Subject: Desktop tape backup unit

Hello,

We supply backup equipment to small firms, law offices and film studios. They want an offline copy that they can carry to a safe, and have no server rack to put a drive in. We need an external LTO tape drive for the desktop, 20,000 a year.

It takes the 6 TB LTO cartridge: 105.4 x 102 x 21.5 mm, with tape 12.65 mm wide in a 94 mm pack on a 44 mm hub. It should write at least 250 MB/s, and have the tape threaded within 20 s of the cartridge going in. People will push on the cartridge, so it must take 40 N by hand at any point of loading. If the power fails, our workshop must get cartridge and tape out undamaged with hand tools.

The unit shares a shelf with other equipment: at most 240 mm wide, 65 mm high and 370 mm deep, without plugs. One person carries it, so 5 kg at most. It runs on 100 to 240 V from one mains cord (IEC C14 inlet), with no separate power brick. Data goes through an SFF-8088 SAS socket; our service staff need an RJ45 socket. Rooms reach 35 °C and have ordinary office dust. The air that leaves the unit must stay below 55 °C. It must pass IEC 62368-1.

We also want to sell the inner drive alone, for 5.25-inch half-height bays: body 146 x 41.3 mm, M3 holes underneath at 139.7 x 79.2 mm, screws entering 2.5 mm at most.

The factory cost should stay under 900 euros, head included. The maker is a sheet-metal and moulding firm. Its machining centres have three axes, and assembly is by hand at benches.

Please send us a design we can quote from.

Regards,
Purchasing

**Design reasoning**

## What the brief fixes

The cartridge and the half-height bay fix most of the inside. In 41.3 mm of height I must put a 21.5 mm cartridge, a motor under its reel, electronics and a loader. The hard loads are a 40 N push on the cartridge and a power cut with the tape out. The rest is time (20 s), heat (35 °C in, 55 °C out) and 5 kg.

## Where the power supply goes

A 60 W enclosed supply covers the expected 42 W and measures 42 x 40 x 180 mm. Under the drive it makes 41.3 + 40 = 81 mm, against 65 allowed. Behind the drive, whose rear is at 213 mm, it makes 393 mm, against 370; laid across there, it stands in the way of the drive's air and cables. Beside the drive it fits, and the case becomes 213.4 mm wide. The space behind the drive takes the fan, sockets and wiring.

Chassis and cover are 1 mm galvanised steel. Together they are about 0.22 m² of sheet, or 1.7 kg. At 1.5 mm they would add 0.85 kg to an estimated 4.3 kg and break the limit.

## Fitting the drive into 41.3 mm

The reel motors hang 5.8 mm below the deck and end 0.3 mm above the drive base. The main board therefore lies around them, with two 54 mm cut-outs. A board below the motors has no room, since the loader's slider already runs 0.3 mm under the lid.

In length, the take-up reel stands 1.5 mm behind the seated cartridge and 1.7 mm before the rear wall. It sits 12 mm left of the cartridge's middle, which leaves the right side for rollers, head and threading arm.

## Drawing the cartridge in and down

The cartridge's reel must mesh with a toothed coupling from below. Either the motor rises or the cartridge sinks. A motor that withdraws by 5 mm has no room above the base, so the cartridge sinks. This also sets it on milled seats on the deck, the datum for the tape's height.

One slider does both movements. Its sloping slots push four pins on the tray 22 mm along ledges in the deck, then 6 mm down upright slots. On the way in, the tray's floor clears the deck's locating pins by 1.1 mm. The tray sinks 0.9 mm past the seated cartridge, so that two springs clamp it.

The rack is on the right edge only. A 40 N push at the middle, 60.75 mm from it, twists the slider. Its right-hand horns therefore run in a rail over 51 mm and take 40 x 60.75 / 51 = 48 N sideways, or up to 40 x 113.45 / 51 = 89 N if the hand pushes at the cartridge's left edge.

## Holding against a hand and a power cut

A spur gear train would need a brake to resist the push. A single-start worm with a 1.885 mm lead on a 7.2 mm pitch circle has a lead angle of 4.8°, and locks itself while greased friction stays above about 0.08. If it measures lower, the worm needs a larger pitch circle. A 3 mm pin at the worm's end takes the thrust: 40 N, 5 mm above the deck, bends it to 40 x 5 / 2.65 = 75 MPa.

A locked worm also traps the cartridge when power is lost. Each worm therefore has a knurled hub for a finger, and the supply reel's spindle has a 2.5 mm hex socket, reached through the drive base.

Loading takes 35 / 1.885 = 18.6 turns and threading 25.9. At the motor's 200 rpm that is 13.3 s. The same gear motor and worm serve both jobs, which helps the cost.

## Threading with one arc

A belt could carry the leader round any path, but needs pulleys, a tensioner and a long track. I place the rollers and head so that one circular arc passes outside them all. An arm of 47.4 mm swings 194° and ends with its pin on the take-up reel's axis. The arc lies 4.4 mm outside the nearest roller rim, enough for half of the 6 mm leader block.

The block must stand clear until the cartridge is nearly down, then swing 60° into its door. A retractor does this, turned by a finger on the loader's slider, so there is no third gear motor. The cam plate above carries the arm's slot and the block's grooves.

## Tape path and head

A 32-channel head needs 250 / 32 = 7.8 MB/s per track. Half the channels would need twice the tape speed. A stepper with a 0.5 mm lead screw moves the head from band to band, over 9 mm in all and 0.025 mm a step, and the head's voice coil does the fine following. The head is 22 mm high, so it backs all 12.65 mm of tape at both ends of travel (12.65 + 9 = 21.65).

Four aluminium rollers guide the tape with 0.15 mm of side play, on spring-loaded ball bearings. The reel motors give 35 N mm, or 0.74 N of tape pull at the full 47 mm radius.

## Air

Carrying 42 W with a 15 K rise takes 42 / (1.2 x 1005 x 15) = 2.3 l/s. A 40 mm fan gives 5 l/s in free air, so it may lose just over half to the flow path. Air enters through two slits in the bezel, one level with the space between main board and deck, and leaves at the rear. Holes under the supply feed a second stream.

## Making 20,000 a year

The deck is die-cast A380. Milling it from solid would cost too much machine time, and a sheet deck with separate posts would add up their height errors. Everything on it draws straight up or down, so three-axis machines finish it in two clampings.

Chassis, cover, base, lid, tray, slider and arm are stamped from sheet. The slider is to be case-hardened for its rack; the model still lists plain DC01. Front parts are moulded, the large ones in PC-ABS V0 for the safety standard. The cam plate is moulded in glass-filled PBT with its tracks, gear post and motor wall in one piece, again for cost. The loader gear is sintered, worms and rollers are turned, and the pins of tray and arm are cold-headed. The reel is moulded in PC and its winding face milled true.

Supply, inlet, sockets, fan, motors, bearings, sensors, head and controller chip are bought.

## Order of assembly

Pins, reel motors, reel, rollers, head and loader drive go onto the deck. The threader is built on its cam plate and screwed down. Tray, slider and rail follow as one group. The main board and base go on from below, then the lid, and the bezel snaps in. The chassis gets its front frame, inlet, fan and sockets. The finished drive and the supply are lowered into it, slid forward, screwed from below and wired. The cover slides on from behind.

## Check against the brief

- **Size:** met. 213.4 x 58.4 x about 332 mm, over feet, badge and rear screw heads, against 240 x 65 x 370 allowed.
- **Mass:** estimated 4.3 kg; to be weighed.
- **Bay:** met. 146 x 41.3 mm, holes at 139.7 x 79.2, screws entering 2.5 mm.
- **Cartridge:** met. The narrowest guides are 105.9 mm apart for its width of 105.4, and the take-up flanges are 95 mm for the 94 mm pack.
- **250 MB/s:** to be tested. The main board's buses from channel chips and buffer to the controller are still to be laid.
- **Threading in 20 s:** 13.3 s at rated motor speed; to be tested under load.
- **40 N push:** to be tested. The highest stress worked out is in a rack tooth of 0.8 mm sheet, at 40 x 1.35 / 0.257 = 210 MPa. Soft DC01 may yield from 140 MPa, so the case's depth and hardness must be specified first.
- **Power cut:** to be tested. A finger must turn each worm back through its gear motor, with the drive out of the case and its lid off.
- **Mains and sockets:** met with bought parts: a 100-240 V supply inside, a C14 inlet, and SFF-8088 and RJ45 sockets.
- **Exhaust below 55 °C:** to be tested.
- **IEC 62368-1:** to be tested. The chassis has its own earth stud, and toothed washers earth the cover.
- **900 euros:** not costed; the head and other bought parts need quotes. Shared worm drives, the slider-driven retractor, the one-piece cam plate and the cast deck serve it.

Some weak spots stay open. Nothing is sealed against office dust: the bezel's slits need a filter, whose loss of flow must be worked out. There is no head brush, so cleaning relies on a cleaning cartridge. The tray has no key against a cartridge put in sideways, and must get one. The drive uses 12 V alone and ignores a bay's 5 V.

design.py (build123d, millimetres) builds the pieces and their assembly, and ends with product, the parts list, where each made piece names the folder of its shop programs. Part 1 of 3:

FILE: design.py
"""External half-height LTO tape drive. x = 0 is the middle of the cartridge slot, y = 0 the front face."""
import math

from build123d import *


# Case
WIDTH, HEIGHT, CASE_X = 213.4, 58.4, 30.2
LEFT, RIGHT = CASE_X - WIDTH / 2, CASE_X + WIDTH / 2
CORNER_R, SEAM_Y, COVER_END = 3, 16, 329.3
STEEL, THIN = 1, 0.8  # sheet gauges
FLOOR_Z, REAR_Y, WALL_TOP = 6.5, 328, 56.2  # chassis
LIP, STAND_OFF = 14, 4  # cover's lips and the floor's embosses
COVER_SCREWS = [(CASE_X + x, y) for x in (-98, 98) for y in (30, 300)]
FEET = [(CASE_X + x, y) for x in (-80, 80) for y in (30, 305)]
PORT_Z, INLET_X, FAN_X, SAS_X, SERVICE_X, PORT_PITCH = 31, 112, 62, 4, -42, 32  # rear wall
FAN_S, FAN_T, FAN_PITCH, FAN_BORE, FAN_HUB = 40, 20, 32, 37.4, 22  # fan 40
FAN_SCREWS = [(FAN_X + i * FAN_PITCH / 2, PORT_Z + k * FAN_PITCH / 2) for i in (-1, 1) for k in (-1, 1)]
PORT_SCREWS = [(x + i * PORT_PITCH / 2, PORT_Z) for x in (SAS_X, SERVICE_X) for i in (-1, 1)]
EARTH = (112, 262)
FLANGE, EARTH_SPRINGS_X, EARTH_SPRINGS_Y = 18, (-45, CASE_X, 105), 316
CLIP_GAP, EARTH_LEAF_T, CLAMP_LEAF_T = 0.9, 0.2, 0.3

# Front frame
FRAME_Z, FRAME_D, FRAME_FACE, FRAME_WALL = 3.4, 15.7, 3, 2.6
OPENING_W, OPENING_Z, OPENING_TOP = 151, 5.3, 54.8
POWER, POWER_D, POWER_L, DISH_D, POWER_TRAVEL = (112, 18), 12, 6.8, 17, 2.5
BADGE, BADGE_W, BADGE_H = (114.4, 48.2), 36, 12
FRAME_SCREWS = [(CASE_X + x, z) for x in (-99.5, 99.5) for z in (16, 46)]
GATE_POCKET, WINDOW_GATE = 4, (70, 19)  # badge and window are gated on their backs, over a pocket

# Supply
SUPPLY_W, SUPPLY_H, SUPPLY_L, SUPPLY_Y, STEM_D = 42, 40, 180, 22, 3.2
SUPPLY_SCREWS = [(POWER[0] + x, SUPPLY_Y + y) for x in (-13, 7) for y in (60, 160)]
SUPPLY_VENTS, SUPPLY_VENT_D, SUPPLY_VENT_PITCH = (106, 55), 3, 5

# Drive body: 5.25-inch half height, M3 holes 139.7 x 79.2 underneath
DRIVE_X, DRIVE_W, DRIVE_H, DRIVE_FRONT, DRIVE_REAR = 10.5, 146, 41.3, 9.8, 213
DRIVE_Z = FLOOR_Z + STEEL + STAND_OFF
DRIVE_LEFT, DRIVE_RIGHT, DRIVE_TOP = DRIVE_X - DRIVE_W / 2, DRIVE_X + DRIVE_W / 2, DRIVE_Z + DRIVE_H
DRIVE_SCREWS = [(DRIVE_X + i * 139.7 / 2, 57 + y) for i in (-1, 1) for y in (0, 79.2)]
DIMPLE_D, DIMPLE_H = 6, 1.6
LID_SCREWS = [(75.2, 28), (-53.5, 121), (-53.5, 204), (74.5, 204)]

# Bezel
BEZEL_Y, BEZEL_W, BEZEL_H, BEZEL_Z, BEZEL_T, BEZEL_D = 3, 148.8, 42.2, 32.4, 2.2, 6.6
SLOT_W, SLOT_Z, SLOT_TOP, NOTCH_PITCH = 111, 26.2, 51, 50
CHEEK_Z, CHEEK_H, CHEEK_Y, CHEEK_GAP, CHEEK_T = 37, 15, 13.5, 105.9, 1.4  # they funnel the cartridge into the tray
VENT_W, VENT_H, VENTS_Z = 112, 3.5, (15.8, 20.8)
WINDOW_X, WINDOW_W, WINDOW_H, WINDOW_T = 70.3, 27.2, 40.2, 1.1
EJECT, EJECT_D, READY, READY_D = (63.6, 42.6), 10, (73, 39.8), 3.6
EJECT_PLAY, CLICK = 0.3, 0.25  # free stroke, then the switch's
DISPLAY, PANEL_SCREWS = (74.5, 29.5), [(76, 45.3), (63.6, 26)]
PANEL_Y, PANEL_PLUG, PANEL_BOX = 11.4, (66, 44), (59.4, 22, 80.4, 48.7)  # front board
SNAP_Z, SNAP_W, SNAP_Y, BARB, BARB_W = 31, 9, 17, 0.6, 6
FLAP_W, FLAP_L, FLAP_T, FLAP_Y, FLAP_Z, FLAP_OPEN = 102.4, 20, 1.6, 7, 50.3, 93
SADDLES_X, SADDLE_W = (-57.5, 60.5), 2.6
WIRE, COIL_R, COIL_X, COIL_TURNS, COIL_PITCH = 0.25, 1.3, 57.1, 6.3, 0.27
COIL_L = COIL_TURNS * COIL_PITCH
SPRING_LEGS = [(COIL_L, 97, 7, 2.4), (0, 205, 295, 4.6)]  # height, root, way and length

# Deck and main board
DECK_Z, DECK_T, BOARD_T, BOSS_Z = 20.2, 1.8, 1.6, 16.2
DECK_UNDER, BOARD_Z = DECK_Z - DECK_T, DRIVE_Z + THIN + DIMPLE_H
BOARD_BOX = (-55, 11, 76, 211)
BOARD_SCREWS = [(-22, 17), (68, 19), (-46, 109), (46, 104), (-48, 194), (67, 200)]
FLEX_SLOT = (41, 131, 24, 3)  # the flat cables pass through deck and board, to sockets underneath
HEAD_PLUGS, CHANNEL_CHIPS = ([(x, FLEX_SLOT[1] + s * y) for s in (-1, 1) for x in (33, 58)] for y in (7, 17))
PLUGS = {"panel": (69, 37), "loader": (66.4, 80), "threader": (-50, 134), "stepper": (17, 131), "supply reel": (0, 96), "take-up reel": (-12, 130),
         "host": (35, 203), "service": (-11, 207), "transformer": (2, 203), "memory reader": (30, 21)}
SLIDER_EYES, HEAD_EYE, REEL_EYE, PROTECT_EYE = [(59.4, 15), (59.4, 43)], (67, 146), (20, 186), (-37, 16)  # optical sensors
CARTRIDGE_EYE = (17, 91.6)  # it looks past the tray's floor, and sees the cartridge only in the last millimetre before the stops
DECK_WINDOWS = [(*PLUGS["panel"], 14, 9), (*PLUGS["loader"], 6, 11), (*PLUGS["threader"], 13, 14), (*FLEX_SLOT[:3], 5), (17, 205, 86, 22),
                (*PLUGS["memory reader"], 20, 14), (*CARTRIDGE_EYE, 6, 2), (*HEAD_EYE, 5.4, 7.4), (-51.7, 32, 5, 9), (51.7, 32, 5, 9)]
STOCK = 0.3  # on faces that are milled
CHIP, CHIP_S, CHIP_T, CHIP_WINDOW = (8, 112), 17, 1.7, 14

# Loader, for the LTO cartridge of 105.4 x 102 x 21.5
CARTRIDGE_L, CARTRIDGE_H, CARTRIDGE_Y, LEADER_PIN = 102, 21.5, 63, (49.2, 107)
PULL_IN, DROP, RAMP, OVERTRAVEL = 22, 6, 13, 0.9  # the tray sinks on below the seated cartridge, so that its springs clamp it
STROKE = PULL_IN + RAMP
TRAY_X, TRAY_Z, TRAY_FRONT, TRAY_WALL_Y = 53.2, 27.5, 7, 16
TONGUE_X, TONGUE_W, TONGUE_L, TONGUE_DROP = 50.4, 3.2, 5.5, 1.7
TRAY_TOP, WING, WING_Y = TRAY_Z + CARTRIDGE_H + OVERTRAVEL + 0.5, 15, (29, 35)
PINS_Y, PIN_Z, PIN_D, PIN_L, TAIL_D, PIN_HEAD, RIVET_HEAD = (23, 51), 38, 3, 4, 2, (5, 0.8), (2.8, 0.25)
GUIDE_X, GUIDE_T, GUIDE_Y, SLIDER_X, SLIDER_FRONT, SLIDER_REAR = 55.6, 2.2, (14, 84), 57, 12, 55
BRIDGE_Y, LEG_Y, HORN_Y, RAIL_X, RAIL_END, RAIL_T, GLIDE_T = (37, 70), 44, 19, 61, 105, 2, 0.2
TRAY_BACK, SLIDER_TOP, ROTOR_Z = CARTRIDGE_Y - PULL_IN + CARTRIDGE_L / 2 - STEEL, DRIVE_TOP - THIN - GLIDE_T - 0.1, DECK_Z + 0.3
SEAT_Z, SEAT_D, LOCATOR_D = TRAY_Z - DROP + OVERTRAVEL, 6, 3.6
TAPE_Z = SEAT_Z + CARTRIDGE_H / 2
SEATS = [(x, y) for y in (18, 98) for x in (-45, 45)]

# Worm drives
MODULE, BACKLASH, WORM_D, WORM_L, WORM_START, MESH = 0.6, 0.1, 7.2, 13, 3.4, 13
LEAD, WORM_BORE, WORM_HUB, WORM_NECK, FLAT = math.pi * MODULE, 3.02, (7.6, 4), (5.4, 2.2), 1  # hub and neck: diameter, length
WORM_GROOVE = 2.25 * MODULE, LEAD / 2 + 1.5 * BACKLASH - 2.5 * MODULE * math.tan(math.radians(20))  # depth, width at the root
LOAD_TEETH, ARM_TEETH, POST_D, LOAD_BORE, RACK_X = 18, 48, 5.8, 5.2, 60.75
LOAD_GEAR, LOAD_GEAR_Z, LOAD_GEAR_H = (RACK_X + MODULE * LOAD_TEETH / 2, 51.5), 19.4, 7.8
MOTOR_W, MOTOR_H, MOTOR_L, MOTOR_HOLES, MOTOR_WALL, SHAFT_D = 12, 10, 32, 9, 1.8, 3

# Reels and tape path
SUPPLY_REEL, TAKE_UP = (0, CARTRIDGE_Y), (-12, 163)
CAN_D, CAN_H, CAN_HOLES, CAN_SEAT_D, ROTOR_D, ROTOR_HOLES, SPIGOT_D, SPINDLE_D = 52, 5.8, 22, 52.1, 26, 10, 4, 5
REEL_D, HUB_D, HUB_WALL, REEL_GAP, REEL_T, CHANNEL = 95, 44, 2, 13.2, 1.2, 6.7
COUPLING_T, COUPLING_RIM, COUPLING_SINK, MAGNET = 2, SEAT_Z + 1.5 - ROTOR_Z, 0.5, (8, 15, 1.5)
ROLLERS = [(58.2, 115.7), (64, 134), (64, 158), (50, 173)]  # the tape leaves the cartridge sideways, in front of the first
ROLLER_D, ROLLER_RIM, ROLLER_BAND, ROLLER_L, ROLLER_BORE, ROLLER_POST = 9, 10, 12.8, 15.2, 7.02, 6.5
ROLLER_GROOVES, ROLLER_GROOVE = [1.5 * k for k in range(-3, 4)], (0.5, 0.25)
BEARING_W, BEARING_FLANGE, SHOULDER_D, SHOULDER_H = 3, 0.8, 4.2, 0.4
DOWEL_L, DOWEL_Z, PRELOAD_D, ROLLER_WIRE, HEAD_WIRE = 26, 17.1, 4.2, 0.35, 0.25
HEAD_Y, HEAD_X, HEAD_FACE, HEAD_TRAVEL, HEAD_H = 146, 58.8, 69, 9, 22  # it is as high as the tape's 12.65 and its own travel together
CARRIAGE_TOP, CARRIAGE_T, CARRIAGE_FOOT, CARRIAGE_BORE, FORK_DEPTH = 34.1, 4, 21, 3.03, 0.3
STEPPER, HEAD_GUIDE, HEAD_FORK, STEPPER_HOLES = (44.3, HEAD_Y), (53.8, HEAD_Y), (51.8, HEAD_Y + 15), 16
STEPPER_SCREWS = [(STEPPER[0], HEAD_Y + i * STEPPER_HOLES / 2) for i in (-1, 1)]

# Threader
PLATE_Z, PLATE_T, GROOVE, TRACK_W = 43.2, 2.3, 1.3, 3.3  # a leader pin of 19.5 passes between plate and retractor
PLATE_SCREWS, RAIL_POST = [(77, 107), (44.5, 118.5), (-44, 121), (-44, 204), (72, 192), (40, 166)], (66.2, 26)
ARM_AT, PARK_ANGLE, JOIN_ANGLE, GEAR_T, KEY_AT, KEY_D = (30, 141), -42, -38, 2.6, 8, 3
PLATE_TOP = PLATE_Z + PLATE_T
ARM_Z = PLATE_TOP + 0.2 + GEAR_T
BLOCK_W, BLOCK_H, HOOK_W, POCKET, PEG_AT, PEG_WAY, PEG_D = 6, REEL_GAP + 2 * REEL_T, 1.9, 1.4, 9, 188, 2.8
BLOCK_Z, BLOCK_BACK, ARM_POST_TOP = TAPE_Z - BLOCK_H / 2, -1.8, ARM_Z + STEEL + 0.15
SWING, LAG, LEVER, LEVER_WAY, LEVER_TIP, FINGER_X = 60, 1.5, 4.2, 148, 1, 63.1
FORK_Z, FORK_T, FORK_L, EYE_W, REST_D = (1.5, 2.95), 2, 10.2, 2.6, 2.4
SPRING_D, SPRING_ARM, SPRING_ANGLE, SPRING_PEG, SPRING_Z = 2.4, 5, -5, (79.5, 121.5), 21.5
LOAD_MOTOR = Plane((LOAD_GEAR[0] + (MODULE * LOAD_TEETH + WORM_D) / 2, LOAD_GEAR[1] + MESH, DECK_Z + MOTOR_H / 2), (-1, 0, 0), (0, -1, 0))
ARM_MOTOR = Plane((ARM_AT[0] - MESH, ARM_AT[1] - (MODULE * ARM_TEETH + WORM_D) / 2, SLIDER_TOP - MOTOR_H / 2), (0, 1, 0), (1, 0, 0))
THRUST_PIN = LOAD_MOTOR.origin.X, LOAD_MOTOR.origin.Y - WORM_START - WORM_L - 0.05 - PIN_D / 2  # takes a hand's push on the cartridge

UP, DOWN = (Align.CENTER, Align.CENTER, Align.MIN), (Align.CENTER, Align.CENTER, Align.MAX)
CUT = Mode.SUBTRACT


def polar(centre, radius, angle):
    return centre[0] + radius * math.cos(math.radians(angle)), centre[1] + radius * math.sin(math.radians(angle))


def bearing_of(a, b):
    return math.degrees(math.atan2(b[1] - a[1], b[0] - a[0]))


def three_round(centre, radius, first=0):
    return [polar(centre, radius, first + 120 * k) for k in range(3)]


ARM_L, ARM_SWEEP = math.dist(ARM_AT, TAKE_UP), bearing_of(ARM_AT, TAKE_UP) - PARK_ANGLE
PARK, JOIN = polar(ARM_AT, ARM_L, PARK_ANGLE), polar(ARM_AT, ARM_L, JOIN_ANGLE)
HEADING, HOOK_AT = bearing_of(LEADER_PIN, PARK), math.dist(LEADER_PIN, PARK)
PEG, PEG_HOME = polar((0, 0), PEG_AT, PEG_WAY), polar(PARK, PEG_AT, HEADING + PEG_WAY)
GROOVE_WAY = bearing_of(PEG_HOME, JOIN)
REST_WAY = GROOVE_WAY + SWING + LAG
REST_STOP = polar(polar(PARK, -8, REST_WAY), FORK_T + REST_D / 2 + 0.05, REST_WAY - 90)
ARM_EYES = [(*polar(ARM_AT, 31, way), way) for way in (PARK_ANGLE - 5.5, PARK_ANGLE + ARM_SWEEP + 5.5)]
SPRING_WAY = bearing_of(polar(PARK, SPRING_ARM, SPRING_ANGLE), SPRING_PEG)
SPRING_HOOK = polar(polar(PARK, SPRING_ARM, SPRING_ANGLE), EYE_W / 2, SPRING_WAY)
SPRING_L = math.dist(SPRING_HOOK, SPRING_PEG) - 0.95
HUB_SCREWS = three_round((0, 0), ROTOR_HOLES)
CAN_SCREWS = three_round(SUPPLY_REEL, CAN_HOLES, 90) + three_round(TAKE_UP, CAN_HOLES, 90)
ROLLER_SEAT, LID_SEAT, LOAD_TOP = TAPE_Z - ROLLER_L / 2 - BEARING_FLANGE, DRIVE_TOP - THIN - DIMPLE_H, LOAD_GEAR_Z + LOAD_GEAR_H + 0.2
ROLLER_SPRING_Z, HEAD_SPRING_L = 2 * TAPE_Z - ROLLER_SEAT, CARRIAGE_TOP - CARRIAGE_T - CARRIAGE_FOOT
ROLLER_SPRING_L = PLATE_Z + GROOVE - ROLLER_SPRING_Z
DECK_HOLES = {  # places, mouth, depth upward and size
    "guide pins": (ROLLERS + [HEAD_GUIDE, HEAD_FORK, THRUST_PIN], BOSS_Z, ROLLER_SEAT - BOSS_Z, PIN_D - 0.03), "retractor": ([PARK], BOSS_Z, DECK_Z - BOSS_Z, PIN_D + 0.2),
    "board and stepper": (BOARD_SCREWS + STEPPER_SCREWS, BOARD_Z + BOARD_T, DECK_Z - BOARD_Z - BOARD_T, 2),
    "lid": (LID_SCREWS, LID_SEAT, -5, 2), "cam plate": (PLATE_SCREWS, PLATE_Z, -5, 2), "rail": ([RAIL_POST], PLATE_TOP, -5, 2),
    "loader gear": ([LOAD_GEAR], LOAD_TOP, -5.5, 2.5)}


def at(points, z):
    return Locations(*[(x, y, z) for x, y in points])


def block(x0, x1, y0, y1, z0, z1, mode=Mode.ADD):
    with Locations(((x0 + x1) / 2, (y0 + y1) / 2, (z0 + z1) / 2)):
        Box(abs(x1 - x0), abs(y1 - y0), abs(z1 - z0), mode=mode)


def slab(x0, x1, y0, y1, root, tip, draft):
    """A drafted block, to size at its root."""
    with BuildPart() as solid:
        with BuildSketch(Plane.XY.offset(root)), Locations(((x0 + x1) / 2, (y0 + y1) / 2)):
            Rectangle(abs(x1 - x0), abs(y1 - y0))
        extrude(amount=tip - root, taper=draft)
    add(solid.part)


def posts(points, root, tip, d, draft=1.5, mode=Mode.ADD):
    """Drafted round posts, d across at the tip."""
    wide, height = d / 2 + abs(tip - root) * math.tan(math.radians(draft)), abs(tip - root)
    with at(points, min(root, tip)):
        Cone(*((wide, d / 2) if tip > root else (d / 2, wide)), height, align=UP, mode=mode)


def holes(points, z0, z1, d):
    with at(points, min(z0, z1)):
        Cylinder(d / 2, abs(z1 - z0), align=UP, mode=CUT)


def turned(*profile):
    """A solid of revolution from its (radius, z) corners."""
    with BuildPart() as solid:
        with BuildSketch(Plane.XZ):
            Polygon(*profile, align=None)
        revolve(axis=Axis.Z)
    return solid.part


def bent(across, start, end, middle, t, radius=None):
    """Sheet that is bent along its middle line, from start to end across x, y or z."""
    plane = {"x": Plane.YZ.offset(start), "y": Plane.XZ.offset(-end), "z": Plane.XY.offset(start)}[across]
    with BuildPart() as sheet:
        with BuildSketch(plane):
            with BuildLine() as line:
                Polyline(*middle)
                fillet([v for v in line.vertices() if any(math.dist((v.X, v.Y), p) < 0.01 for p in middle[1:-1])], (radius or t) + t / 2)
            trace(line_width=t)
        extrude(amount=end - start, dir=plane.z_dir)
    return sheet.part


def emboss(places, t, d, height, hole):
    with Locations(*places):
        Cone(d / 2 + height, d / 2, height, align=UP)
        with Locations((0, 0, -t)):
            Cone(d / 2 + height, d / 2, height, align=UP, mode=CUT)
        Cylinder(hole / 2, 2 * height, mode=CUT)


def collars(points, z, t):
    """Drawn collars, tapped M3."""
    with at(points, z):
        Cylinder((3 + t) / 2, 1, align=UP)
    holes(points, z - t, z + 1, 3)


def spur(teeth):
    """Involute teeth of 20 degrees, the first on +x."""
    pitch, pressure = MODULE * teeth / 2, math.radians(20)
    base, root, tip = pitch * math.cos(pressure), pitch - 1.25 * MODULE, pitch + MODULE
    involute = lambda a: math.tan(a) - a
    half = lambda r: math.degrees((LEAD / 2 - BACKLASH) / (2 * pitch) + involute(pressure) - involute(math.acos(min(base / r, 1))))
    foot = max(base, root)
    flank = sorted({root, *(foot + (tip - foot) * k / 4 for k in range(5))})
    tooth = [(r, -half(r)) for r in flank] + [(r, half(r)) for r in reversed(flank)]
    with BuildSketch() as wheel:
        Polygon(*[polar((0, 0), r, a + 360 * k / teeth) for k in range(teeth) for r, a in tooth], align=None)
    return wheel.sketch


def motor_wall(motor, foot):
    """Upright wall with notches for a gear motor's boss and screws."""
    with BuildPart() as wall:
        with BuildSketch(Plane.XY.offset(foot - motor.origin.Z)):
            with Locations((0, MOTOR_WALL / 2)):
                Rectangle(MOTOR_W + 2.4, MOTOR_WALL)
        extrude(amount=motor.origin.Z - foot + 2, taper=0.6)
        for x, w in ((0, 4.2), (-MOTOR_HOLES / 2, 1.8), (MOTOR_HOLES / 2, 1.8)):
            with BuildSketch(Plane.XZ):
                with Locations((x, 2)):
                    SlotCenterToCenter(4, w, rotation=90)
            extrude(amount=-MOTOR_WALL, mode=CUT)
    return Plane(motor.origin, motor.z_dir.cross(Vector(0, 0, 1)), (0, 0, 1)) * wall.part


# ---- Case. The front mouldings lie face up: their y is the height, their face is z = 0.

def make_frame():
    middle, high = (CASE_X, (FRAME_Z + HEIGHT) / 2), HEIGHT - FRAME_Z
    sill = BEZEL_Z - BEZEL_H / 2 - 0.4
    with BuildPart() as frame:
        with BuildSketch(Plane.XY.offset(-FRAME_D)):
            with Locations(middle):
                RectangleRounded(WIDTH, high, CORNER_R)
        extrude(amount=FRAME_D, taper=0.6)
        fillet(frame.edges().group_by(Axis.Z)[-1], 0.8)
        with BuildSketch(Plane.XY.offset(-FRAME_D)):
            with Locations(middle):
                RectangleRounded(WIDTH - 2 * FRAME_WALL, high - 2 * FRAME_WALL, 1)
        extrude(amount=FRAME_D - FRAME_FACE, taper=0.6, mode=CUT)
        block(LEFT + 12, RIGHT - 12, HEIGHT - FRAME_WALL, HEIGHT - STEEL - 0.15, -FRAME_D - 3, -FRAME_D)  # tongue under the cover
        with BuildSketch(Plane.YZ.offset(DRIVE_X)):  # back of the sill
            Polygon((OPENING_Z + 1.5, -FRAME_FACE), (sill - 1.6, -FRAME_FACE - 1.6), (sill, -FRAME_FACE - 1.6), (sill, -FRAME_FACE), align=None)
        extrude(amount=OPENING_W / 2 + 1, both=True)
        for z, w, low, top in ((0, OPENING_W, OPENING_Z, OPENING_TOP), (-FRAME_FACE, BEZEL_W + 0.8, sill, sill + BEZEL_H + 0.8)):
            with BuildSketch(Plane.XY.offset(z)):
                with Locations((DRIVE_X, (low + top) / 2)):
                    Rectangle(w, top - low)
        loft(mode=CUT)
        posts([POWER], -FRAME_FACE, -FRAME_FACE - 2.5, POWER_D + 3.6, draft=15)
        with at([POWER], 0):
            Cone(POWER_D / 2 + 0.25, DISH_D / 2, 2.5, align=DOWN, mode=CUT)
        holes([POWER], 0, -FRAME_D, POWER_D + 0.5)
        with BuildSketch():
            with Locations(BADGE):
                RectangleRounded(BADGE_W + 0.5, BADGE_H + 0.5, 1.2)
        extrude(amount=-0.5, mode=CUT)
        holes([BADGE], 0, -1.2, GATE_POCKET)
        posts(FRAME_SCREWS, -FRAME_FACE, -SEAM_Y, 5.8, draft=0.6)
        posts(FRAME_SCREWS, -SEAM_Y, -FRAME_FACE - 1, 2.1, draft=0.6, mode=CUT)
    return frame.part


def make_badge():
    with BuildPart() as badge:
        with BuildSketch():
            RectangleRounded(BADGE_W, BADGE_H, 1)
        extrude(amount=1.5)
        fillet(badge.edges().group_by(Axis.Z)[-1], 0.9)
    return badge.part

def make_power_button():
    r, seat, flange = POWER_D / 2, STEM_D / 2 - 0.045, 1.2 - POWER_L  # the flange keeps it in the frame
    with BuildPart() as button:
        add(turned((0, 0), (r - 0.1, 0), (r, flange), (r + 1, flange), (r + 1, -POWER_L), (r - 1.3, -POWER_L), (r - 1.4, -1.6),
                   (seat + 1.3, -1.6), (seat + 1.2, -5), (seat, -5), (seat, -1.6), (0, -1.6)))
        fillet(button.edges().filter_by(GeomType.CIRCLE).group_by(Axis.Z)[-1], 0.5)
    return button.part


def make_cover():
    left, right, top, low, rear = LEFT + STEEL / 2, RIGHT - STEEL / 2, HEIGHT - STEEL / 2, FLOOR_Z - STEEL / 2, COVER_END - STEEL / 2
    with BuildPart() as cover:
        add(bent("y", SEAM_Y, rear - 2, [(LEFT + LIP, low), (left, low), (left, top), (right, top), (right, low), (RIGHT - LIP, low)], STEEL, CORNER_R - STEEL))
        add(bent("x", left + 4, right - 4, [(rear - 9, top), (rear, top), (rear, top - 5.5)], STEEL))  # lips that close round the rear wall
        for x, inward in ((left, 5.5), (right, -5.5)):
            add(bent("z", low + 4, top - 6, [(x, rear - 9), (x, rear), (x + inward, rear)], STEEL))
        holes(COVER_SCREWS, FLOOR_Z - STEEL, FLOOR_Z, 3.6)
    return cover.part


def make_chassis():
    left, right, floor, top = LEFT + STEEL + 0.7, RIGHT - STEEL - 0.7, FLOOR_Z + STEEL / 2, WALL_TOP - STEEL / 2
    front, rear = SEAM_Y + STEEL / 2, REAR_Y - STEEL / 2
    hub, rim = FAN_HUB / 2, FAN_BORE / 2 - 0.4
    with BuildPart() as chassis:
        add(bent("y", front + 4, rear - 4, [(left, top - 2), (left, floor), (right, floor), (right, top - 2)], STEEL))
        block(left + 2, right - 2, front + 1.5, rear - 1.5, FLOOR_Z, FLOOR_Z + STEEL)
        add(bent("x", left + 2, right - 2, [(rear - 9, floor), (rear, floor), (rear, top), (REAR_Y - FLANGE, top)], STEEL))
        for x, inward in ((left, 6.5), (right, -6.5)):  # flanges that back the rear wall when a plug is pushed in
            add(bent("z", floor + 4, top - 2, [(x, rear - 9), (x, rear - STEEL - 0.1), (x + inward, rear - STEEL - 0.1)], STEEL))
        add(bent("x", left + 2, DRIVE_X - OPENING_W / 2, [(front + 9, floor), (front, floor), (front, top - 4)], STEEL))
        add(bent("x", DRIVE_X + OPENING_W / 2 + 2, right - 2, [(front + 9, floor), (front, floor), (front, top - 1), (SEAM_Y + FLANGE, top - 1)], STEEL))
        emboss([(x, y, FLOOR_Z + STEEL) for x, y in DRIVE_SCREWS + SUPPLY_SCREWS], STEEL, 10, STAND_OFF, 3.6)
        collars(COVER_SCREWS, FLOOR_Z + STEEL, STEEL)
        holes([EARTH], FLOOR_Z, FLOOR_Z + STEEL, 4)
        with at([SUPPLY_VENTS], FLOOR_Z), GridLocations(SUPPLY_VENT_PITCH, SUPPLY_VENT_PITCH, 6, 6):
            Cylinder(SUPPLY_VENT_D / 2, STEEL, align=UP, mode=CUT)
        for x in EARTH_SPRINGS_X:
            block(x - 4.5, x + 4.5, EARTH_SPRINGS_Y, EARTH_SPRINGS_Y + 7, WALL_TOP - STEEL, WALL_TOP, CUT)
        with BuildSketch(Plane.XZ.offset(-SEAM_Y)):
            with Locations(*FRAME_SCREWS):
                Circle(1.7)
            with Locations(POWER):
                Circle(4)
        extrude(amount=-STEEL, mode=CUT)
        with BuildSketch(Plane.XZ.offset(-REAR_Y)):
            with Locations((FAN_X, PORT_Z)), PolarLocations(0, 18):  # grille
                Polygon((hub, -1.1), (rim, -2.4), (rim, 2.4), (hub, 1.1), align=None)
            fillet(vertices(), 0.5)
            with Locations(*FAN_SCREWS):
                Circle(2.15)
            with Locations(*PORT_SCREWS):
                Circle(1.7)
            for x, w, h in ((INLET_X, 27.5, 32), (SAS_X, 22.4, 11.4), (SERVICE_X, 16.4, 15.4)):
                with Locations((x, PORT_Z)):
                    RectangleRounded(w, h, 1)
        extrude(amount=STEEL, mode=CUT)
    return chassis.part


def spring_clip(t, width, jaw, leaf, rise, tip):
    """Grips a sheet's edge at x = 0; its leaf runs along +x and rises to +z."""
    r = (CLIP_GAP + t) / 2
    crest = polar((jaw, r), leaf, rise)
    with BuildPart() as clip:
        with BuildSketch(Plane.XZ):
            with BuildLine():
                Line((jaw, -r), (-CLIP_GAP / 2, -r))
                ThreePointArc((-CLIP_GAP / 2, -r), (-CLIP_GAP / 2 - r, 0), (-CLIP_GAP / 2, r))
                FilletPolyline((-CLIP_GAP / 2, r), (jaw, r), crest, polar(crest, tip, -25), radius=r)
            trace(line_width=t)
        extrude(amount=width / 2, both=True)
    return clip.part


def make_earth_spring():
    return spring_clip(EARTH_LEAF_T, width=8, jaw=4, leaf=9, rise=8, tip=3)


def make_clamp_spring():
    return spring_clip(CLAMP_LEAF_T, width=12, jaw=5, leaf=20, rise=8, tip=2)


# ---- Bezel

def window_outline(gap):
    with BuildSketch() as outline:
        with Locations((WINDOW_X, BEZEL_Z)):
            Rectangle(WINDOW_W - 2 * gap, WINDOW_H - 2 * gap)
        with Locations((EJECT[0] - 5, EJECT[1])):
            SlotCenterToCenter(10, EJECT_D + 2.4 + 2 * gap, mode=CUT)
    return outline.sketch


def make_bezel():
    catch, pivot = BEZEL_Y - SNAP_Y, BEZEL_Y - FLAP_Y
    with BuildPart() as bezel:
        with BuildSketch(Plane.XY.offset(-BEZEL_D)):
            with Locations((DRIVE_X, BEZEL_Z)):
                Rectangle(BEZEL_W, BEZEL_H)
        extrude(amount=BEZEL_D, taper=0.6)
        with BuildSketch(Plane.XY.offset(-BEZEL_D)):
            with Locations((DRIVE_X, BEZEL_Z)):
                Rectangle(BEZEL_W - 3, BEZEL_H - 3)
        extrude(amount=BEZEL_D - BEZEL_T, taper=0.6, mode=CUT)
        with BuildSketch():
            with Locations((0, (SLOT_Z + SLOT_TOP) / 2)):
                Rectangle(SLOT_W, SLOT_TOP - SLOT_Z)
            with Locations((-NOTCH_PITCH / 2, SLOT_Z), (NOTCH_PITCH / 2, SLOT_Z)):
                Rectangle(10, 1)
            with Locations(*[(0, z) for z in VENTS_Z]):
                Rectangle(VENT_W, VENT_H)
            with Locations(EJECT):
                Circle(EJECT_D / 2 + 0.2)
            with Locations(READY):
                Circle(READY_D / 2 + 0.1)
            with Locations(DISPLAY):  # behind the window
                Rectangle(8, 11)
        extrude(amount=-BEZEL_T, mode=CUT)
        extrude(window_outline(0), amount=-WINDOW_T, mode=CUT)
        holes([WINDOW_GATE], 0, -BEZEL_T, GATE_POCKET)
        for side in (-1, 1):  # cheeks; their tops lie lower, under the flap's finger
            for z, gap, high in ((-BEZEL_T, SLOT_W, CHEEK_H), (BEZEL_Y - CHEEK_Y, CHEEK_GAP, CHEEK_H - 0.3)):
                with BuildSketch(Plane.XY.offset(z)), Locations((side * (gap + CHEEK_T) / 2, CHEEK_Z)):
                    Rectangle(CHEEK_T, high)
            loft()
        for x in SADDLES_X:  # the lid's tabs close these round the flap's pivots
            block(x - SADDLE_W / 2, x + SADDLE_W / 2, FLAP_Z - 2.4, FLAP_Z + 2, pivot - 1.1, -BEZEL_T)
            block(x - SADDLE_W / 2, x + SADDLE_W / 2, FLAP_Z - 1.1, FLAP_Z + 1.1, pivot - 1.1, pivot + 1.1, CUT)
            block(x - 2, x + 2, FLAP_Z + 1.1, HEIGHT, -BEZEL_D, pivot - 1.1, CUT)
        posts(PANEL_SCREWS, -BEZEL_T, BEZEL_Y - PANEL_Y, 4.4, draft=0.6)
        holes(PANEL_SCREWS, BEZEL_Y - PANEL_Y, -BEZEL_T - 0.2, 1.75)
        for side in (-1, 1):  # snap arms
            x = DRIVE_X + side * (DRIVE_W / 2 - THIN)
            for shift, thick, length in ((-0.8, 1.5, -catch + 3), (0.3, 2.6, BEZEL_D)):
                with BuildSketch(Plane.XY.offset(-BEZEL_T)):
                    with Locations((x + side * shift, SNAP_Z)):
                        Rectangle(thick, SNAP_W + shift)
                extrude(amount=BEZEL_T - length, taper=0.6)
            with BuildSketch(Plane.XZ.offset(-SNAP_Z)):
                Polygon(*[(x + side * u, catch - z) for u, z in ((-0.5, 0), (BARB, 0), (BARB, 0.5), (-0.5, 3))], align=None)
            extrude(amount=BARB_W / 2, both=True)
    return bezel.part


def make_window():
    with BuildPart() as window:
        extrude(window_outline(0.15), amount=-WINDOW_T)
        holes([READY], 0, -WINDOW_T, READY_D + 0.3)
    return window.part


def make_light_guide():
    r, foot = READY_D / 2, BEZEL_Y - PANEL_Y + 0.15  # it stands on the front board, over the lamp
    return turned((0, -0.6), (0.8, -0.6), (0.8, 0), (r, 0), (r, -BEZEL_T), (r + 1, -BEZEL_T), (r + 0.9, foot), (r - 0.1, foot), (r - 0.2, foot + 3), (0, foot + 3))


def make_eject_button():
    r, back = EJECT_D / 2, -BEZEL_T - 1.2
    with BuildPart() as button:
        with BuildSketch(Plane.XZ):
            with BuildLine():
                Polyline((0, 0.6), (0, -BEZEL_T), (r, -BEZEL_T), (r, 0))
                RadiusArc((r, 0), (0, 0.6), -21)
            make_face()
        revolve(axis=Axis.Z)
        with BuildSketch(Plane.XY.offset(back)):  # flange, whose flat keeps the button upright
            Circle(r + 1)
            with Locations((1, -1)):
                Rectangle(EJECT_D + 2, EJECT_D + 2, mode=Mode.INTERSECT)
        extrude(amount=1.2)
        with BuildSketch(Plane.XY.offset(back)):
            Circle(r - 1.3)
            Circle(1.3, mode=CUT)
        extrude(amount=2.4, mode=CUT)
        holes([(0, 0)], back, back + EJECT_PLAY, 3)
        with BuildSketch():  # raised eject arrow
            Polygon((-1.8, 0.2), (1.8, 0.2), (0, 2.2), align=None)
            with Locations((0, -0.8)):
                Rectangle(3.6, 0.9)
        extrude(amount=1)
    return button.part


def make_flap():
    """Its pivot is the x axis."""
    left, right, ear = SADDLES_X[0] - SADDLE_W / 2, SADDLES_X[1] + SADDLE_W / 2, SLOT_W / 2 + 0.4
    with BuildPart() as flap:
        block(-FLAP_W / 2, FLAP_W / 2, -FLAP_L, 0, 1 - FLAP_T, 1)
        block(-ear, ear, -1.9, 1, 1 - FLAP_T, 1)
        with BuildSketch(Plane.YZ.offset(left)):  # pivots
            Circle(0.99)
        extrude(amount=right - left)
        block(ear - 0.3, ear + 0.8, -5.1, 1, 1 - FLAP_T, 1)  # finger: takes the spring and stops on the bezel
        block(ear - 0.3, COIL_X + 0.9, -5.1, -3.8, -0.2, FLAP_Y - BEZEL_Y - BEZEL_T)
    return flap.part


def make_flap_spring():
    """Round the z axis; +y is up and +x is the rear."""
    with BuildPart() as spring:
        with BuildSketch(Plane.XY.offset(-WIRE / 2)):
            Circle(COIL_R + WIRE / 2)
            Circle(COIL_R - WIRE / 2, mode=CUT)
        extrude(amount=COIL_L + WIRE)
        for z, root, way, leg in SPRING_LEGS:
            with BuildSketch(Plane((*polar((0, 0), COIL_R, root), z), z_dir=(*polar((0, 0), 1, way), 0))):
                Circle(WIRE / 2 - 0.005)
            extrude(amount=leg)
    return spring.part


def board(box, screws, cut_outs=(), slots=()):
    x0, y0, x1, y1 = box
    with BuildPart() as plate:
        block(x0, x1, y0, y1, 0, BOARD_T)
        holes(screws, 0, BOARD_T, 2.5)
        for centre in cut_outs:
            holes([centre], 0, BOARD_T, CAN_D + 2)
        for x, y, length, width in slots:
            with BuildSketch(), Locations((x, y)):
                SlotOverall(length, width)
            extrude(amount=BOARD_T, mode=CUT)
    return plate.part


def make_front_board():
    return board(PANEL_BOX, PANEL_SCREWS)


def make_main_board():
    return board(BOARD_BOX, BOARD_SCREWS, (SUPPLY_REEL, TAKE_UP), [FLEX_SLOT])


# ---- Drive body and loader

def make_drive_base():
    with BuildPart() as base:
        block(DRIVE_LEFT, DRIVE_RIGHT, DRIVE_FRONT, DRIVE_REAR, DRIVE_Z, DRIVE_Z + THIN)
        fillet(base.edges().filter_by(Axis.Z), 1)
        emboss([(x, y, DRIVE_Z + THIN) for x, y in BOARD_SCREWS], THIN, DIMPLE_D, DIMPLE_H, 2.4)
        collars(DRIVE_SCREWS, DRIVE_Z + THIN, THIN)
        holes([SUPPLY_REEL], DRIVE_Z, DRIVE_Z + THIN, SPINDLE_D + 1)  # a hex key rewinds the tape through it
        with BuildSketch(Plane.XY.offset(DRIVE_Z)), Locations(*CHANNEL_CHIPS):  # room under the board's tallest parts
            RectangleRounded(CHIP_WINDOW, CHIP_WINDOW, 2)
        extrude(amount=THIN, mode=CUT)
    return base.part


def make_drive_lid():
    left, right, top, rear = DRIVE_LEFT + THIN / 2, DRIVE_RIGHT - THIN / 2, DRIVE_TOP - THIN / 2, DRIVE_REAR - THIN / 2
    tab = FLAP_Y + 1.2 + THIN / 2
    with BuildPart() as lid:
        add(bent("y", DRIVE_FRONT, rear - 2.5, [(left, DRIVE_Z + THIN), (left, top), (right, top), (right, DRIVE_Z + THIN)], THIN))
        add(bent("x", left + 2.5, right - 2.5, [(rear - 9, top), (rear, top), (rear, DECK_Z + 3)], THIN))
        for x in SADDLES_X:
            add(bent("x", x - 1.4, x + 1.4, [(tab + 5, top), (tab, top), (tab, FLAP_Z - 1.3)], THIN))
        emboss([Pos(x, y, DRIVE_TOP - THIN) * Rot(X=180) for x, y in LID_SCREWS], THIN, DIMPLE_D, DIMPLE_H, 2.4)
        block(DRIVE_LEFT, DRIVE_RIGHT, SNAP_Y - 0.1, SNAP_Y + 4, SNAP_Z - BARB_W / 2 - 0.1, SNAP_Z + BARB_W / 2 + 0.1, CUT)
        with BuildSketch(Plane.XZ.offset(-DRIVE_REAR)):  # the vents lie above the cam plate, away from the tape
            with Locations((DRIVE_X, PLATE_TOP + 1.8)):
                with GridLocations(6, 0, 21, 1):
                    Circle(2)
        extrude(amount=THIN, mode=CUT)
    return lid.part

def make_deck(machined=True):
    left, right, rear = DRIVE_LEFT + THIN + 0.3, DRIVE_RIGHT - THIN - 0.3, DRIVE_REAR - THIN - 0.4
    ledge, horn, sump = PIN_Z - PIN_D / 2, PIN_Z + 2.5, PIN_Z - DROP - PIN_D / 2 - 0.4
    stock = 0 if machined else STOCK
    with BuildPart() as deck:
        slab(left, right, DRIVE_FRONT, rear, DECK_UNDER, DECK_Z, draft=1)
        with BuildSketch(Plane.XY.offset(DECK_UNDER)):  # side ribs
            with Locations(*[(x, (DRIVE_FRONT + rear) / 2) for x in (left + 1.2, right - 1.2)]):
                Rectangle(2.4, rear - DRIVE_FRONT)
        extrude(amount=-4, taper=3)
        with BuildSketch(Plane.XY.offset(DECK_Z)):  # loader guides
            with Locations(*[(x, sum(GUIDE_Y) / 2) for x in (-GUIDE_X, GUIDE_X)]):
                Rectangle(GUIDE_T, GUIDE_Y[1] - GUIDE_Y[0])
        extrude(amount=horn - DECK_Z, taper=1)
        for start, y in zip((DRIVE_FRONT, PINS_Y[1] - PIN_D / 2 - 0.3), PINS_Y):  # ledge, then the upright slot
            slot, half = y + PULL_IN, TRACK_W / 2 - 0.05
            with BuildSketch(Plane.YZ):
                Polygon((start - 0.1, horn), (start, ledge), (slot - half - 0.1, ledge), (slot - half, sump), (slot + half, sump), (slot + half + 0.15, horn), align=None)
            extrude(amount=SLIDER_X, both=True, mode=CUT)
        for side in (-1, 1):  # the slider's front stops
            slab(side * SLIDER_X, side * (SLIDER_X + 2), DRIVE_FRONT + 0.2, SLIDER_FRONT, DECK_Z, DECK_Z + 3, draft=1)
        slab(SLIDER_X - 1.5, SLIDER_X + 1.2, SLIDER_REAR + STROKE, SLIDER_REAR + STROKE + 3, DECK_Z, DECK_Z + 3, draft=1)  # and its rear stop, beside the rack
        posts(SEATS, DECK_Z, SEAT_Z + STOCK, SEAT_D)
        posts(SEATS[:2], SEAT_Z + STOCK, SEAT_Z + 3, 1.2, draft=28)  # pointed pins that locate the cartridge
        with BuildSketch(Plane.XY.offset(DECK_Z)):  # cross ribs
            with Locations((-8, LID_SCREWS[1][1])):
                Rectangle(92, 2)
            with Locations((-43, LID_SCREWS[2][1])):
                Rectangle(24, 2)
        extrude(amount=2.5, taper=3)
        posts(LID_SCREWS, DECK_Z, LID_SEAT, 4.8)
        posts(PLATE_SCREWS, DECK_Z, PLATE_Z + stock, 4.8)
        posts([RAIL_POST], DECK_Z, PLATE_TOP + stock, 4.8)
        posts(ROLLERS, DECK_Z, ROLLER_SEAT + stock, ROLLER_POST)
        roots = deck.edges().filter_by_position(Axis.Z, DECK_Z, DECK_Z).filter_by(Plane.XY).filter_by_position(Axis.Y, SEATS[2][1] - 4, rear - 4)
        fillet(roots.filter_by_position(Axis.X, left + 1, right - 1), 0.6)
        posts([SPRING_PEG], DECK_Z, SPRING_Z + 1.5, 1.8)
        posts([REST_STOP], DECK_Z, DECK_Z + FORK_Z[1], REST_D)
        posts([HEAD_GUIDE, HEAD_FORK], DECK_Z, CARRIAGE_FOOT, 6.5)
        posts(DECK_HOLES["guide pins"][0] + STEPPER_SCREWS, DECK_UNDER, BOSS_Z, 6, draft=5)
        posts([PARK], DECK_UNDER, BOSS_Z + 0.8, 6, draft=5)
        posts(BOARD_SCREWS, DECK_UNDER, BOARD_Z + BOARD_T, 5.2, draft=5)
        posts([SUPPLY_REEL, TAKE_UP], DECK_UNDER, DECK_UNDER - 1, CAN_D + 3.4, draft=10)  # rims that centre the reel motors
        posts([SUPPLY_REEL, TAKE_UP], DECK_UNDER - 1, DECK_UNDER - STOCK, CAN_SEAT_D - 2 * STOCK, draft=3, mode=CUT)
        posts([LOAD_GEAR], DECK_UNDER, LOAD_GEAR_Z - DECK_T, 15.5, draft=20)
        posts([LOAD_GEAR], DECK_Z, LOAD_GEAR_Z, 13, draft=3, mode=CUT)
        posts([LOAD_GEAR], LOAD_GEAR_Z, LOAD_TOP, LOAD_BORE - 0.3, draft=0.6)
        add(motor_wall(LOAD_MOTOR, DECK_Z))
        with BuildSketch(Plane.XY.offset(DECK_Z)):
            with Locations(SUPPLY_REEL, TAKE_UP):
                Circle(ROTOR_D / 2 + 1)
            with Locations(*SLIDER_EYES):
                Circle(2)
            with Locations(PROTECT_EYE, REEL_EYE):
                Circle(2.5)
            for x, y, w, l in DECK_WINDOWS:
                with Locations((x, y)):
                    RectangleRounded(w, l, min(w, l, 10) / 5)
        extrude(amount=-DECK_T - STOCK, taper=3, mode=CUT)
        if machined:
            holes([SUPPLY_REEL, TAKE_UP], DECK_UNDER - 1, DECK_UNDER, CAN_SEAT_D)
            holes(SEATS[2:], SEAT_Z, SEAT_Z + STOCK, SEAT_D + 1)
            for points, z, d in ((SEATS[:2], SEAT_Z, LOCATOR_D), (ROLLERS, ROLLER_SEAT - SHOULDER_H, SHOULDER_D)):
                with at(points, z):
                    add(ring(d, ROLLER_POST + 1, 2), mode=CUT)
            for points, mouth, depth, d in DECK_HOLES.values():
                holes(points, mouth, mouth + depth, d)
            with at(CAN_SCREWS, DECK_Z):
                CounterSinkHole(1.1, 2.25, DECK_T, 90)
    return deck.part


def make_tray():
    side, floor, top = TRAY_X + STEEL / 2, TRAY_Z - STEEL / 2, TRAY_TOP + STEEL / 2
    middle = CARTRIDGE_Y - PULL_IN
    knee, stop, end = TRAY_FRONT + TONGUE_L, TRAY_BACK + 1.5 * STEEL, 62
    with BuildPart() as tray:
        add(bent("y", TRAY_WALL_Y, end, [(-side, TRAY_TOP - 2), (-side, floor), (side, floor), (side, TRAY_TOP - 2)], STEEL))
        with BuildSketch(Plane.YZ):
            Polygon((TRAY_WALL_Y, PIN_Z + 4), (WING_Y[0] - 3, TRAY_TOP), (TRAY_WALL_Y, TRAY_TOP), align=None)
        extrude(amount=DRIVE_W, both=True, mode=CUT)
        block(1.7 - TRAY_X, TRAY_X - 1.7, knee + 1, TRAY_WALL_Y, TRAY_Z - STEEL, TRAY_Z)
        for x in (-TONGUE_X - TONGUE_W, TONGUE_X):  # tongues, ramped down below the slot's sill
            add(bent("x", x, x + TONGUE_W, [(knee + 2, floor), (knee, floor), (TRAY_FRONT, floor - TONGUE_DROP)], STEEL))
        block(-40, 40, end, TRAY_BACK, TRAY_Z - STEEL, TRAY_Z)
        for s in (-1, 1):
            add(bent("y", *WING_Y, [(s * side, PIN_Z), (s * side, top), (s * (TRAY_X - WING), top)], STEEL))
            add(bent("x", s * 32 - 8, s * 32 + 8, [(stop - 5, floor), (stop, floor), (stop, TRAY_Z + 7)], STEEL))
        add(bent("z", PIN_Z - 2, PIN_Z + 2, [(side, end - 2), (side, end + 3.5), (TRAY_X - 2.5, end + 3.5)], STEEL))  # opens the cartridge's door
        with BuildSketch(Plane.XY.offset(TRAY_Z)):
            Polygon((-TONGUE_X, knee + 1), (TONGUE_X, knee + 1), (38, 21), (-38, 21), align=None)
            with Locations((0, middle - 12)):
                SlotCenterToCenter(30, 50, rotation=90)
        extrude(amount=-STEEL, mode=CUT)
        with BuildSketch(Plane.YZ):
            with Locations(*[(y, PIN_Z) for y in PINS_Y]):
                Circle(TAIL_D / 2 + 0.03)
        extrude(amount=DRIVE_W, both=True, mode=CUT)
    return tray.part


def shoulder_pin(length):
    """Its shoulder bears on z = 0 and its tail is riveted under a sheet."""
    (head, head_h), (set_d, set_h), r, tail = PIN_HEAD, RIVET_HEAD, PIN_D / 2, TAIL_D / 2
    return turned((0, length + head_h), (head / 2, length + head_h), (head / 2, length), (r, length), (r, 0), (tail, 0),
                  (tail, -STEEL), (set_d / 2, -STEEL), (set_d / 2, -STEEL - set_h), (0, -STEEL - set_h))


def make_cam_pin():
    return shoulder_pin(PIN_L)


def make_threader_pin():
    return shoulder_pin(ARM_Z - BLOCK_Z)


def make_slider():
    side, foot, top = SLIDER_X + THIN / 2, DECK_Z + THIN / 2, SLIDER_TOP - THIN / 2
    nose, reach = PINS_Y[0] - RAMP - 4.2, polar(PARK, LEVER, LEVER_WAY)[1] - LEVER_TIP - STROKE
    root, tip, slope = RACK_X - 1.25 * MODULE, RACK_X + MODULE, math.tan(math.radians(20))
    half = lambda x: LEAD / 4 + BACKLASH / 2 + (x - RACK_X) * slope
    with BuildPart() as slider:
        block(1.6 - SLIDER_X, SLIDER_X - 1.6, *BRIDGE_Y, SLIDER_TOP - THIN, SLIDER_TOP)
        add(bent("y", LEG_Y, SLIDER_REAR, [(-side, PIN_Z + 5), (-side, top), (side, top), (side, PIN_Z + 5)], THIN))
        for s in (-1, 1):  # horns, which the lid holds down; the right ones run in the rail, over the rack, so that the slider can't rack
            for ends in ((HORN_Y, LEG_Y - 1.5), (SLIDER_REAR + 1.5, BRIDGE_Y[1])):
                add(bent("y", *ends, [(s * (SLIDER_X - 2), top), (s * RAIL_X, top), (s * RAIL_X, PLATE_TOP + RAIL_T + 0.4)], THIN))
        for x, low in ((-SLIDER_X - THIN, DECK_Z), (SLIDER_X, DECK_Z + 3)):
            with BuildSketch(Plane.YZ.offset(x)):
                Polygon((SLIDER_FRONT, low), (SLIDER_REAR, low), (SLIDER_REAR, PIN_Z + 5), (PINS_Y[0] - 3, PIN_Z + 5), (nose, PIN_Z - DROP + 3),
                        (nose, PIN_Z - DROP - 4), (SLIDER_FRONT, PIN_Z - DROP - 7), align=None)
            extrude(amount=THIN, dir=(1, 0, 0))
        add(bent("y", SLIDER_FRONT, SLIDER_REAR, [(side, DECK_Z + 4), (side, foot), (tip, foot)], THIN))
        with BuildSketch(Plane.YZ):  # cam slots
            for y in PINS_Y:
                SlotCenterPoint((y - 0.52 * RAMP, PIN_Z - 0.52 * DROP), (y, PIN_Z), PIN_D + 0.2)
        extrude(amount=DRIVE_W, both=True, mode=CUT)
        with BuildSketch(Plane.XY.offset(DECK_Z)):  # finger that turns the retractor
            near, y = root - 1.4, SLIDER_REAR
            Polygon((near, y), (root, y), (root, y + 1), (FINGER_X, y + 4), (FINGER_X, reach), (near, reach), align=None)
        extrude(amount=THIN, dir=(0, 0, 1))
        with BuildSketch(Plane.XY.offset(DECK_Z)):  # rack
            with Locations(*[(0, LOAD_GEAR[1] + k * LEAD) for k in range(-20, 3)]):
                Polygon((root, -half(root)), (tip, -half(tip)), (tip, half(tip)), (root, half(root)), align=None)
        extrude(amount=THIN, mode=CUT)
    return slider.part


def make_slider_rail():
    groove, (x, y), floor = THIN + 0.2, PLATE_SCREWS[0], PLATE_TOP + RAIL_T
    left, right, front = RAIL_X - groove / 2 - 1.4, RAIL_POST[0] + 3, HORN_Y - 0.5
    with BuildPart() as rail:
        with BuildSketch(Plane.XY.offset(PLATE_TOP)):
            Polygon((left, front), (right, front), (right, y - 22), (x + 3, y - 6), (x + 3, y + 3), (x - 3, y + 3), (right, y - 4), (left + 5, y - 4),
                    (left + 5, RAIL_END), (left, RAIL_END), align=None)
            fillet(vertices(), 0.4)
        extrude(amount=RAIL_T)
        with BuildSketch(Plane.XY.offset(floor)):
            with Locations((RAIL_X, (front + RAIL_END) / 2)), GridLocations(groove + 1.4, 0, 2, 1):
                Rectangle(1.4, RAIL_END - front - 1)
        extrude(amount=2.5)
        holes([RAIL_POST, (x, y)], PLATE_TOP, floor, 2.2)
    return rail.part


def make_worm():
    """z = 0 is the motor's face. Its hub is knurled, so that a finger turns it when the power has failed."""
    (depth, width), r, end = WORM_GROOVE, WORM_D / 2 + MODULE, WORM_START + WORM_L
    mouth = width / 2 + (depth + 0.1) * math.tan(math.radians(20))
    with BuildPart() as groove:
        with BuildLine() as turn:
            Helix(LEAD, LEAD, r)
        with BuildSketch(Plane.XZ):
            Polygon((r - depth, -width / 2), (r + 0.1, -mouth), (r + 0.1, mouth), (r - depth, width / 2), align=None)
        sweep(path=turn.line, is_frenet=True)
    with BuildPart() as worm:
        (hub_d, hub_l), (neck_d, neck_l) = WORM_HUB, WORM_NECK
        neck, start = WORM_START + hub_l, WORM_START + hub_l + neck_l
        add(turned((0, start), (r - 1, start), (r, start + 1), (r, end - 1), (r - 1, end), (0, end)))
        for k in range(-3, 3):
            add(Pos(Z=MESH + k * LEAD) * groove.part, mode=CUT)
        add(turned((0, WORM_START), (hub_d / 2, WORM_START), (hub_d / 2, neck), (neck_d / 2, neck), (neck_d / 2, start), (0, start)))
        holes([(0, 0)], WORM_START, end, WORM_BORE)
        with Locations(Pos(Z=WORM_START + hub_l / 2) * Rot(Y=-90)):  # set screw
            Cylinder(1, hub_d, align=UP, mode=CUT)
    return worm.part


def make_loader_gear():
    with BuildPart() as gear:
        extrude(spur(LOAD_TEETH), amount=LOAD_GEAR_H)
        holes([(0, 0)], 0, LOAD_GEAR_H, LOAD_BORE)
    return gear.part


# ---- Threader

def make_cam_plate():
    top, (mx, my, _) = PLATE_TOP, ARM_MOTOR.origin
    with BuildPart() as plate:
        with BuildSketch(Plane.XY.offset(PLATE_Z)):
            Polygon((-49, 115), (53.4, 115), (53.4, 103), (59, 97.4), (82.2, 97.4), (82.2, 196), (40, 210.5), (-49, 210.5), align=None)
            fillet(vertices(), 2)
            SlotArc(CenterArc(ARM_AT, ARM_L, PARK_ANGLE, ARM_SWEEP, mode=Mode.PRIVATE), TRACK_W, mode=CUT)
            with Locations((-35, TAKE_UP[1] + 4)):
                RectangleRounded(16, 56, 5, mode=CUT)
            with Locations(HEAD_EYE):  # the head rises through it
                RectangleRounded(5.4, 7.4, 1, mode=CUT)
        extrude(amount=PLATE_T)
        with BuildSketch(Plane.XY.offset(PLATE_Z)):  # the block's peg swings in, draws the leader straight out of the door, and at last turns with the reel
            SlotArc(CenterArc(PARK, PEG_AT, HEADING + PEG_WAY, SWING + 2, mode=Mode.PRIVATE), TRACK_W + 0.1)
            SlotCenterPoint([(a + b) / 2 for a, b in zip(PEG_HOME, JOIN)], JOIN, TRACK_W - 0.05)
            with Locations(TAKE_UP):
                Circle(PEG_AT + TRACK_W / 2 + 0.5)
            with Locations(*ROLLERS):  # seats of the bearings' springs
                Circle(PRELOAD_D / 2 + 0.2)
        extrude(amount=GROOVE, mode=CUT)
        for end, half in ((10, MOTOR_W / 2 + 0.3), (WORM_L + 11, WORM_D / 2 + 1)):  # room for motor and worm
            block(mx - MOTOR_L - 2, mx + end, my - half, my + half, PLATE_Z, top, CUT)
        add(motor_wall(ARM_MOTOR, PLATE_Z))
        posts([ARM_AT], top, ARM_Z - GEAR_T, 9)
        posts([ARM_AT], top, ARM_POST_TOP, POST_D - 0.1, draft=0.6)
        holes([ARM_AT], PLATE_Z, HEIGHT, 1.75)
        holes(PLATE_SCREWS, PLATE_Z, top, 2.4)
    return plate.part


def make_threader_gear():
    """It lies face down, under the arm."""
    with BuildPart() as gear:
        extrude(spur(ARM_TEETH), amount=GEAR_T)
        add(ring(POST_D + 4, MODULE * ARM_TEETH - 5.6, 1.1, GEAR_T - 1.1), mode=CUT)
        posts([polar((0, 0), s * KEY_AT, -PARK_ANGLE) for s in (-1, 1)], 0, -STEEL, KEY_D - 0.12, draft=0.5)  # pegs that key it to the arm
        holes([(0, 0)], 0, GEAR_T, POST_D + 0.2)
    return gear.part


def make_threader_arm():
    with BuildPart() as arm:
        with BuildSketch():
            SlotCenterPoint(((ARM_L - KEY_AT) / 2, 0), (ARM_L, 0), 7)
            Circle(6.5)
        extrude(amount=STEEL)
        holes([(0, 0)], 0, STEEL, POST_D + 0.4)
        holes([(-KEY_AT, 0), (KEY_AT, 0)], 0, STEEL, KEY_D)
        holes([(ARM_L, 0)], 0, STEEL, TAIL_D + 0.06)
    return arm.part
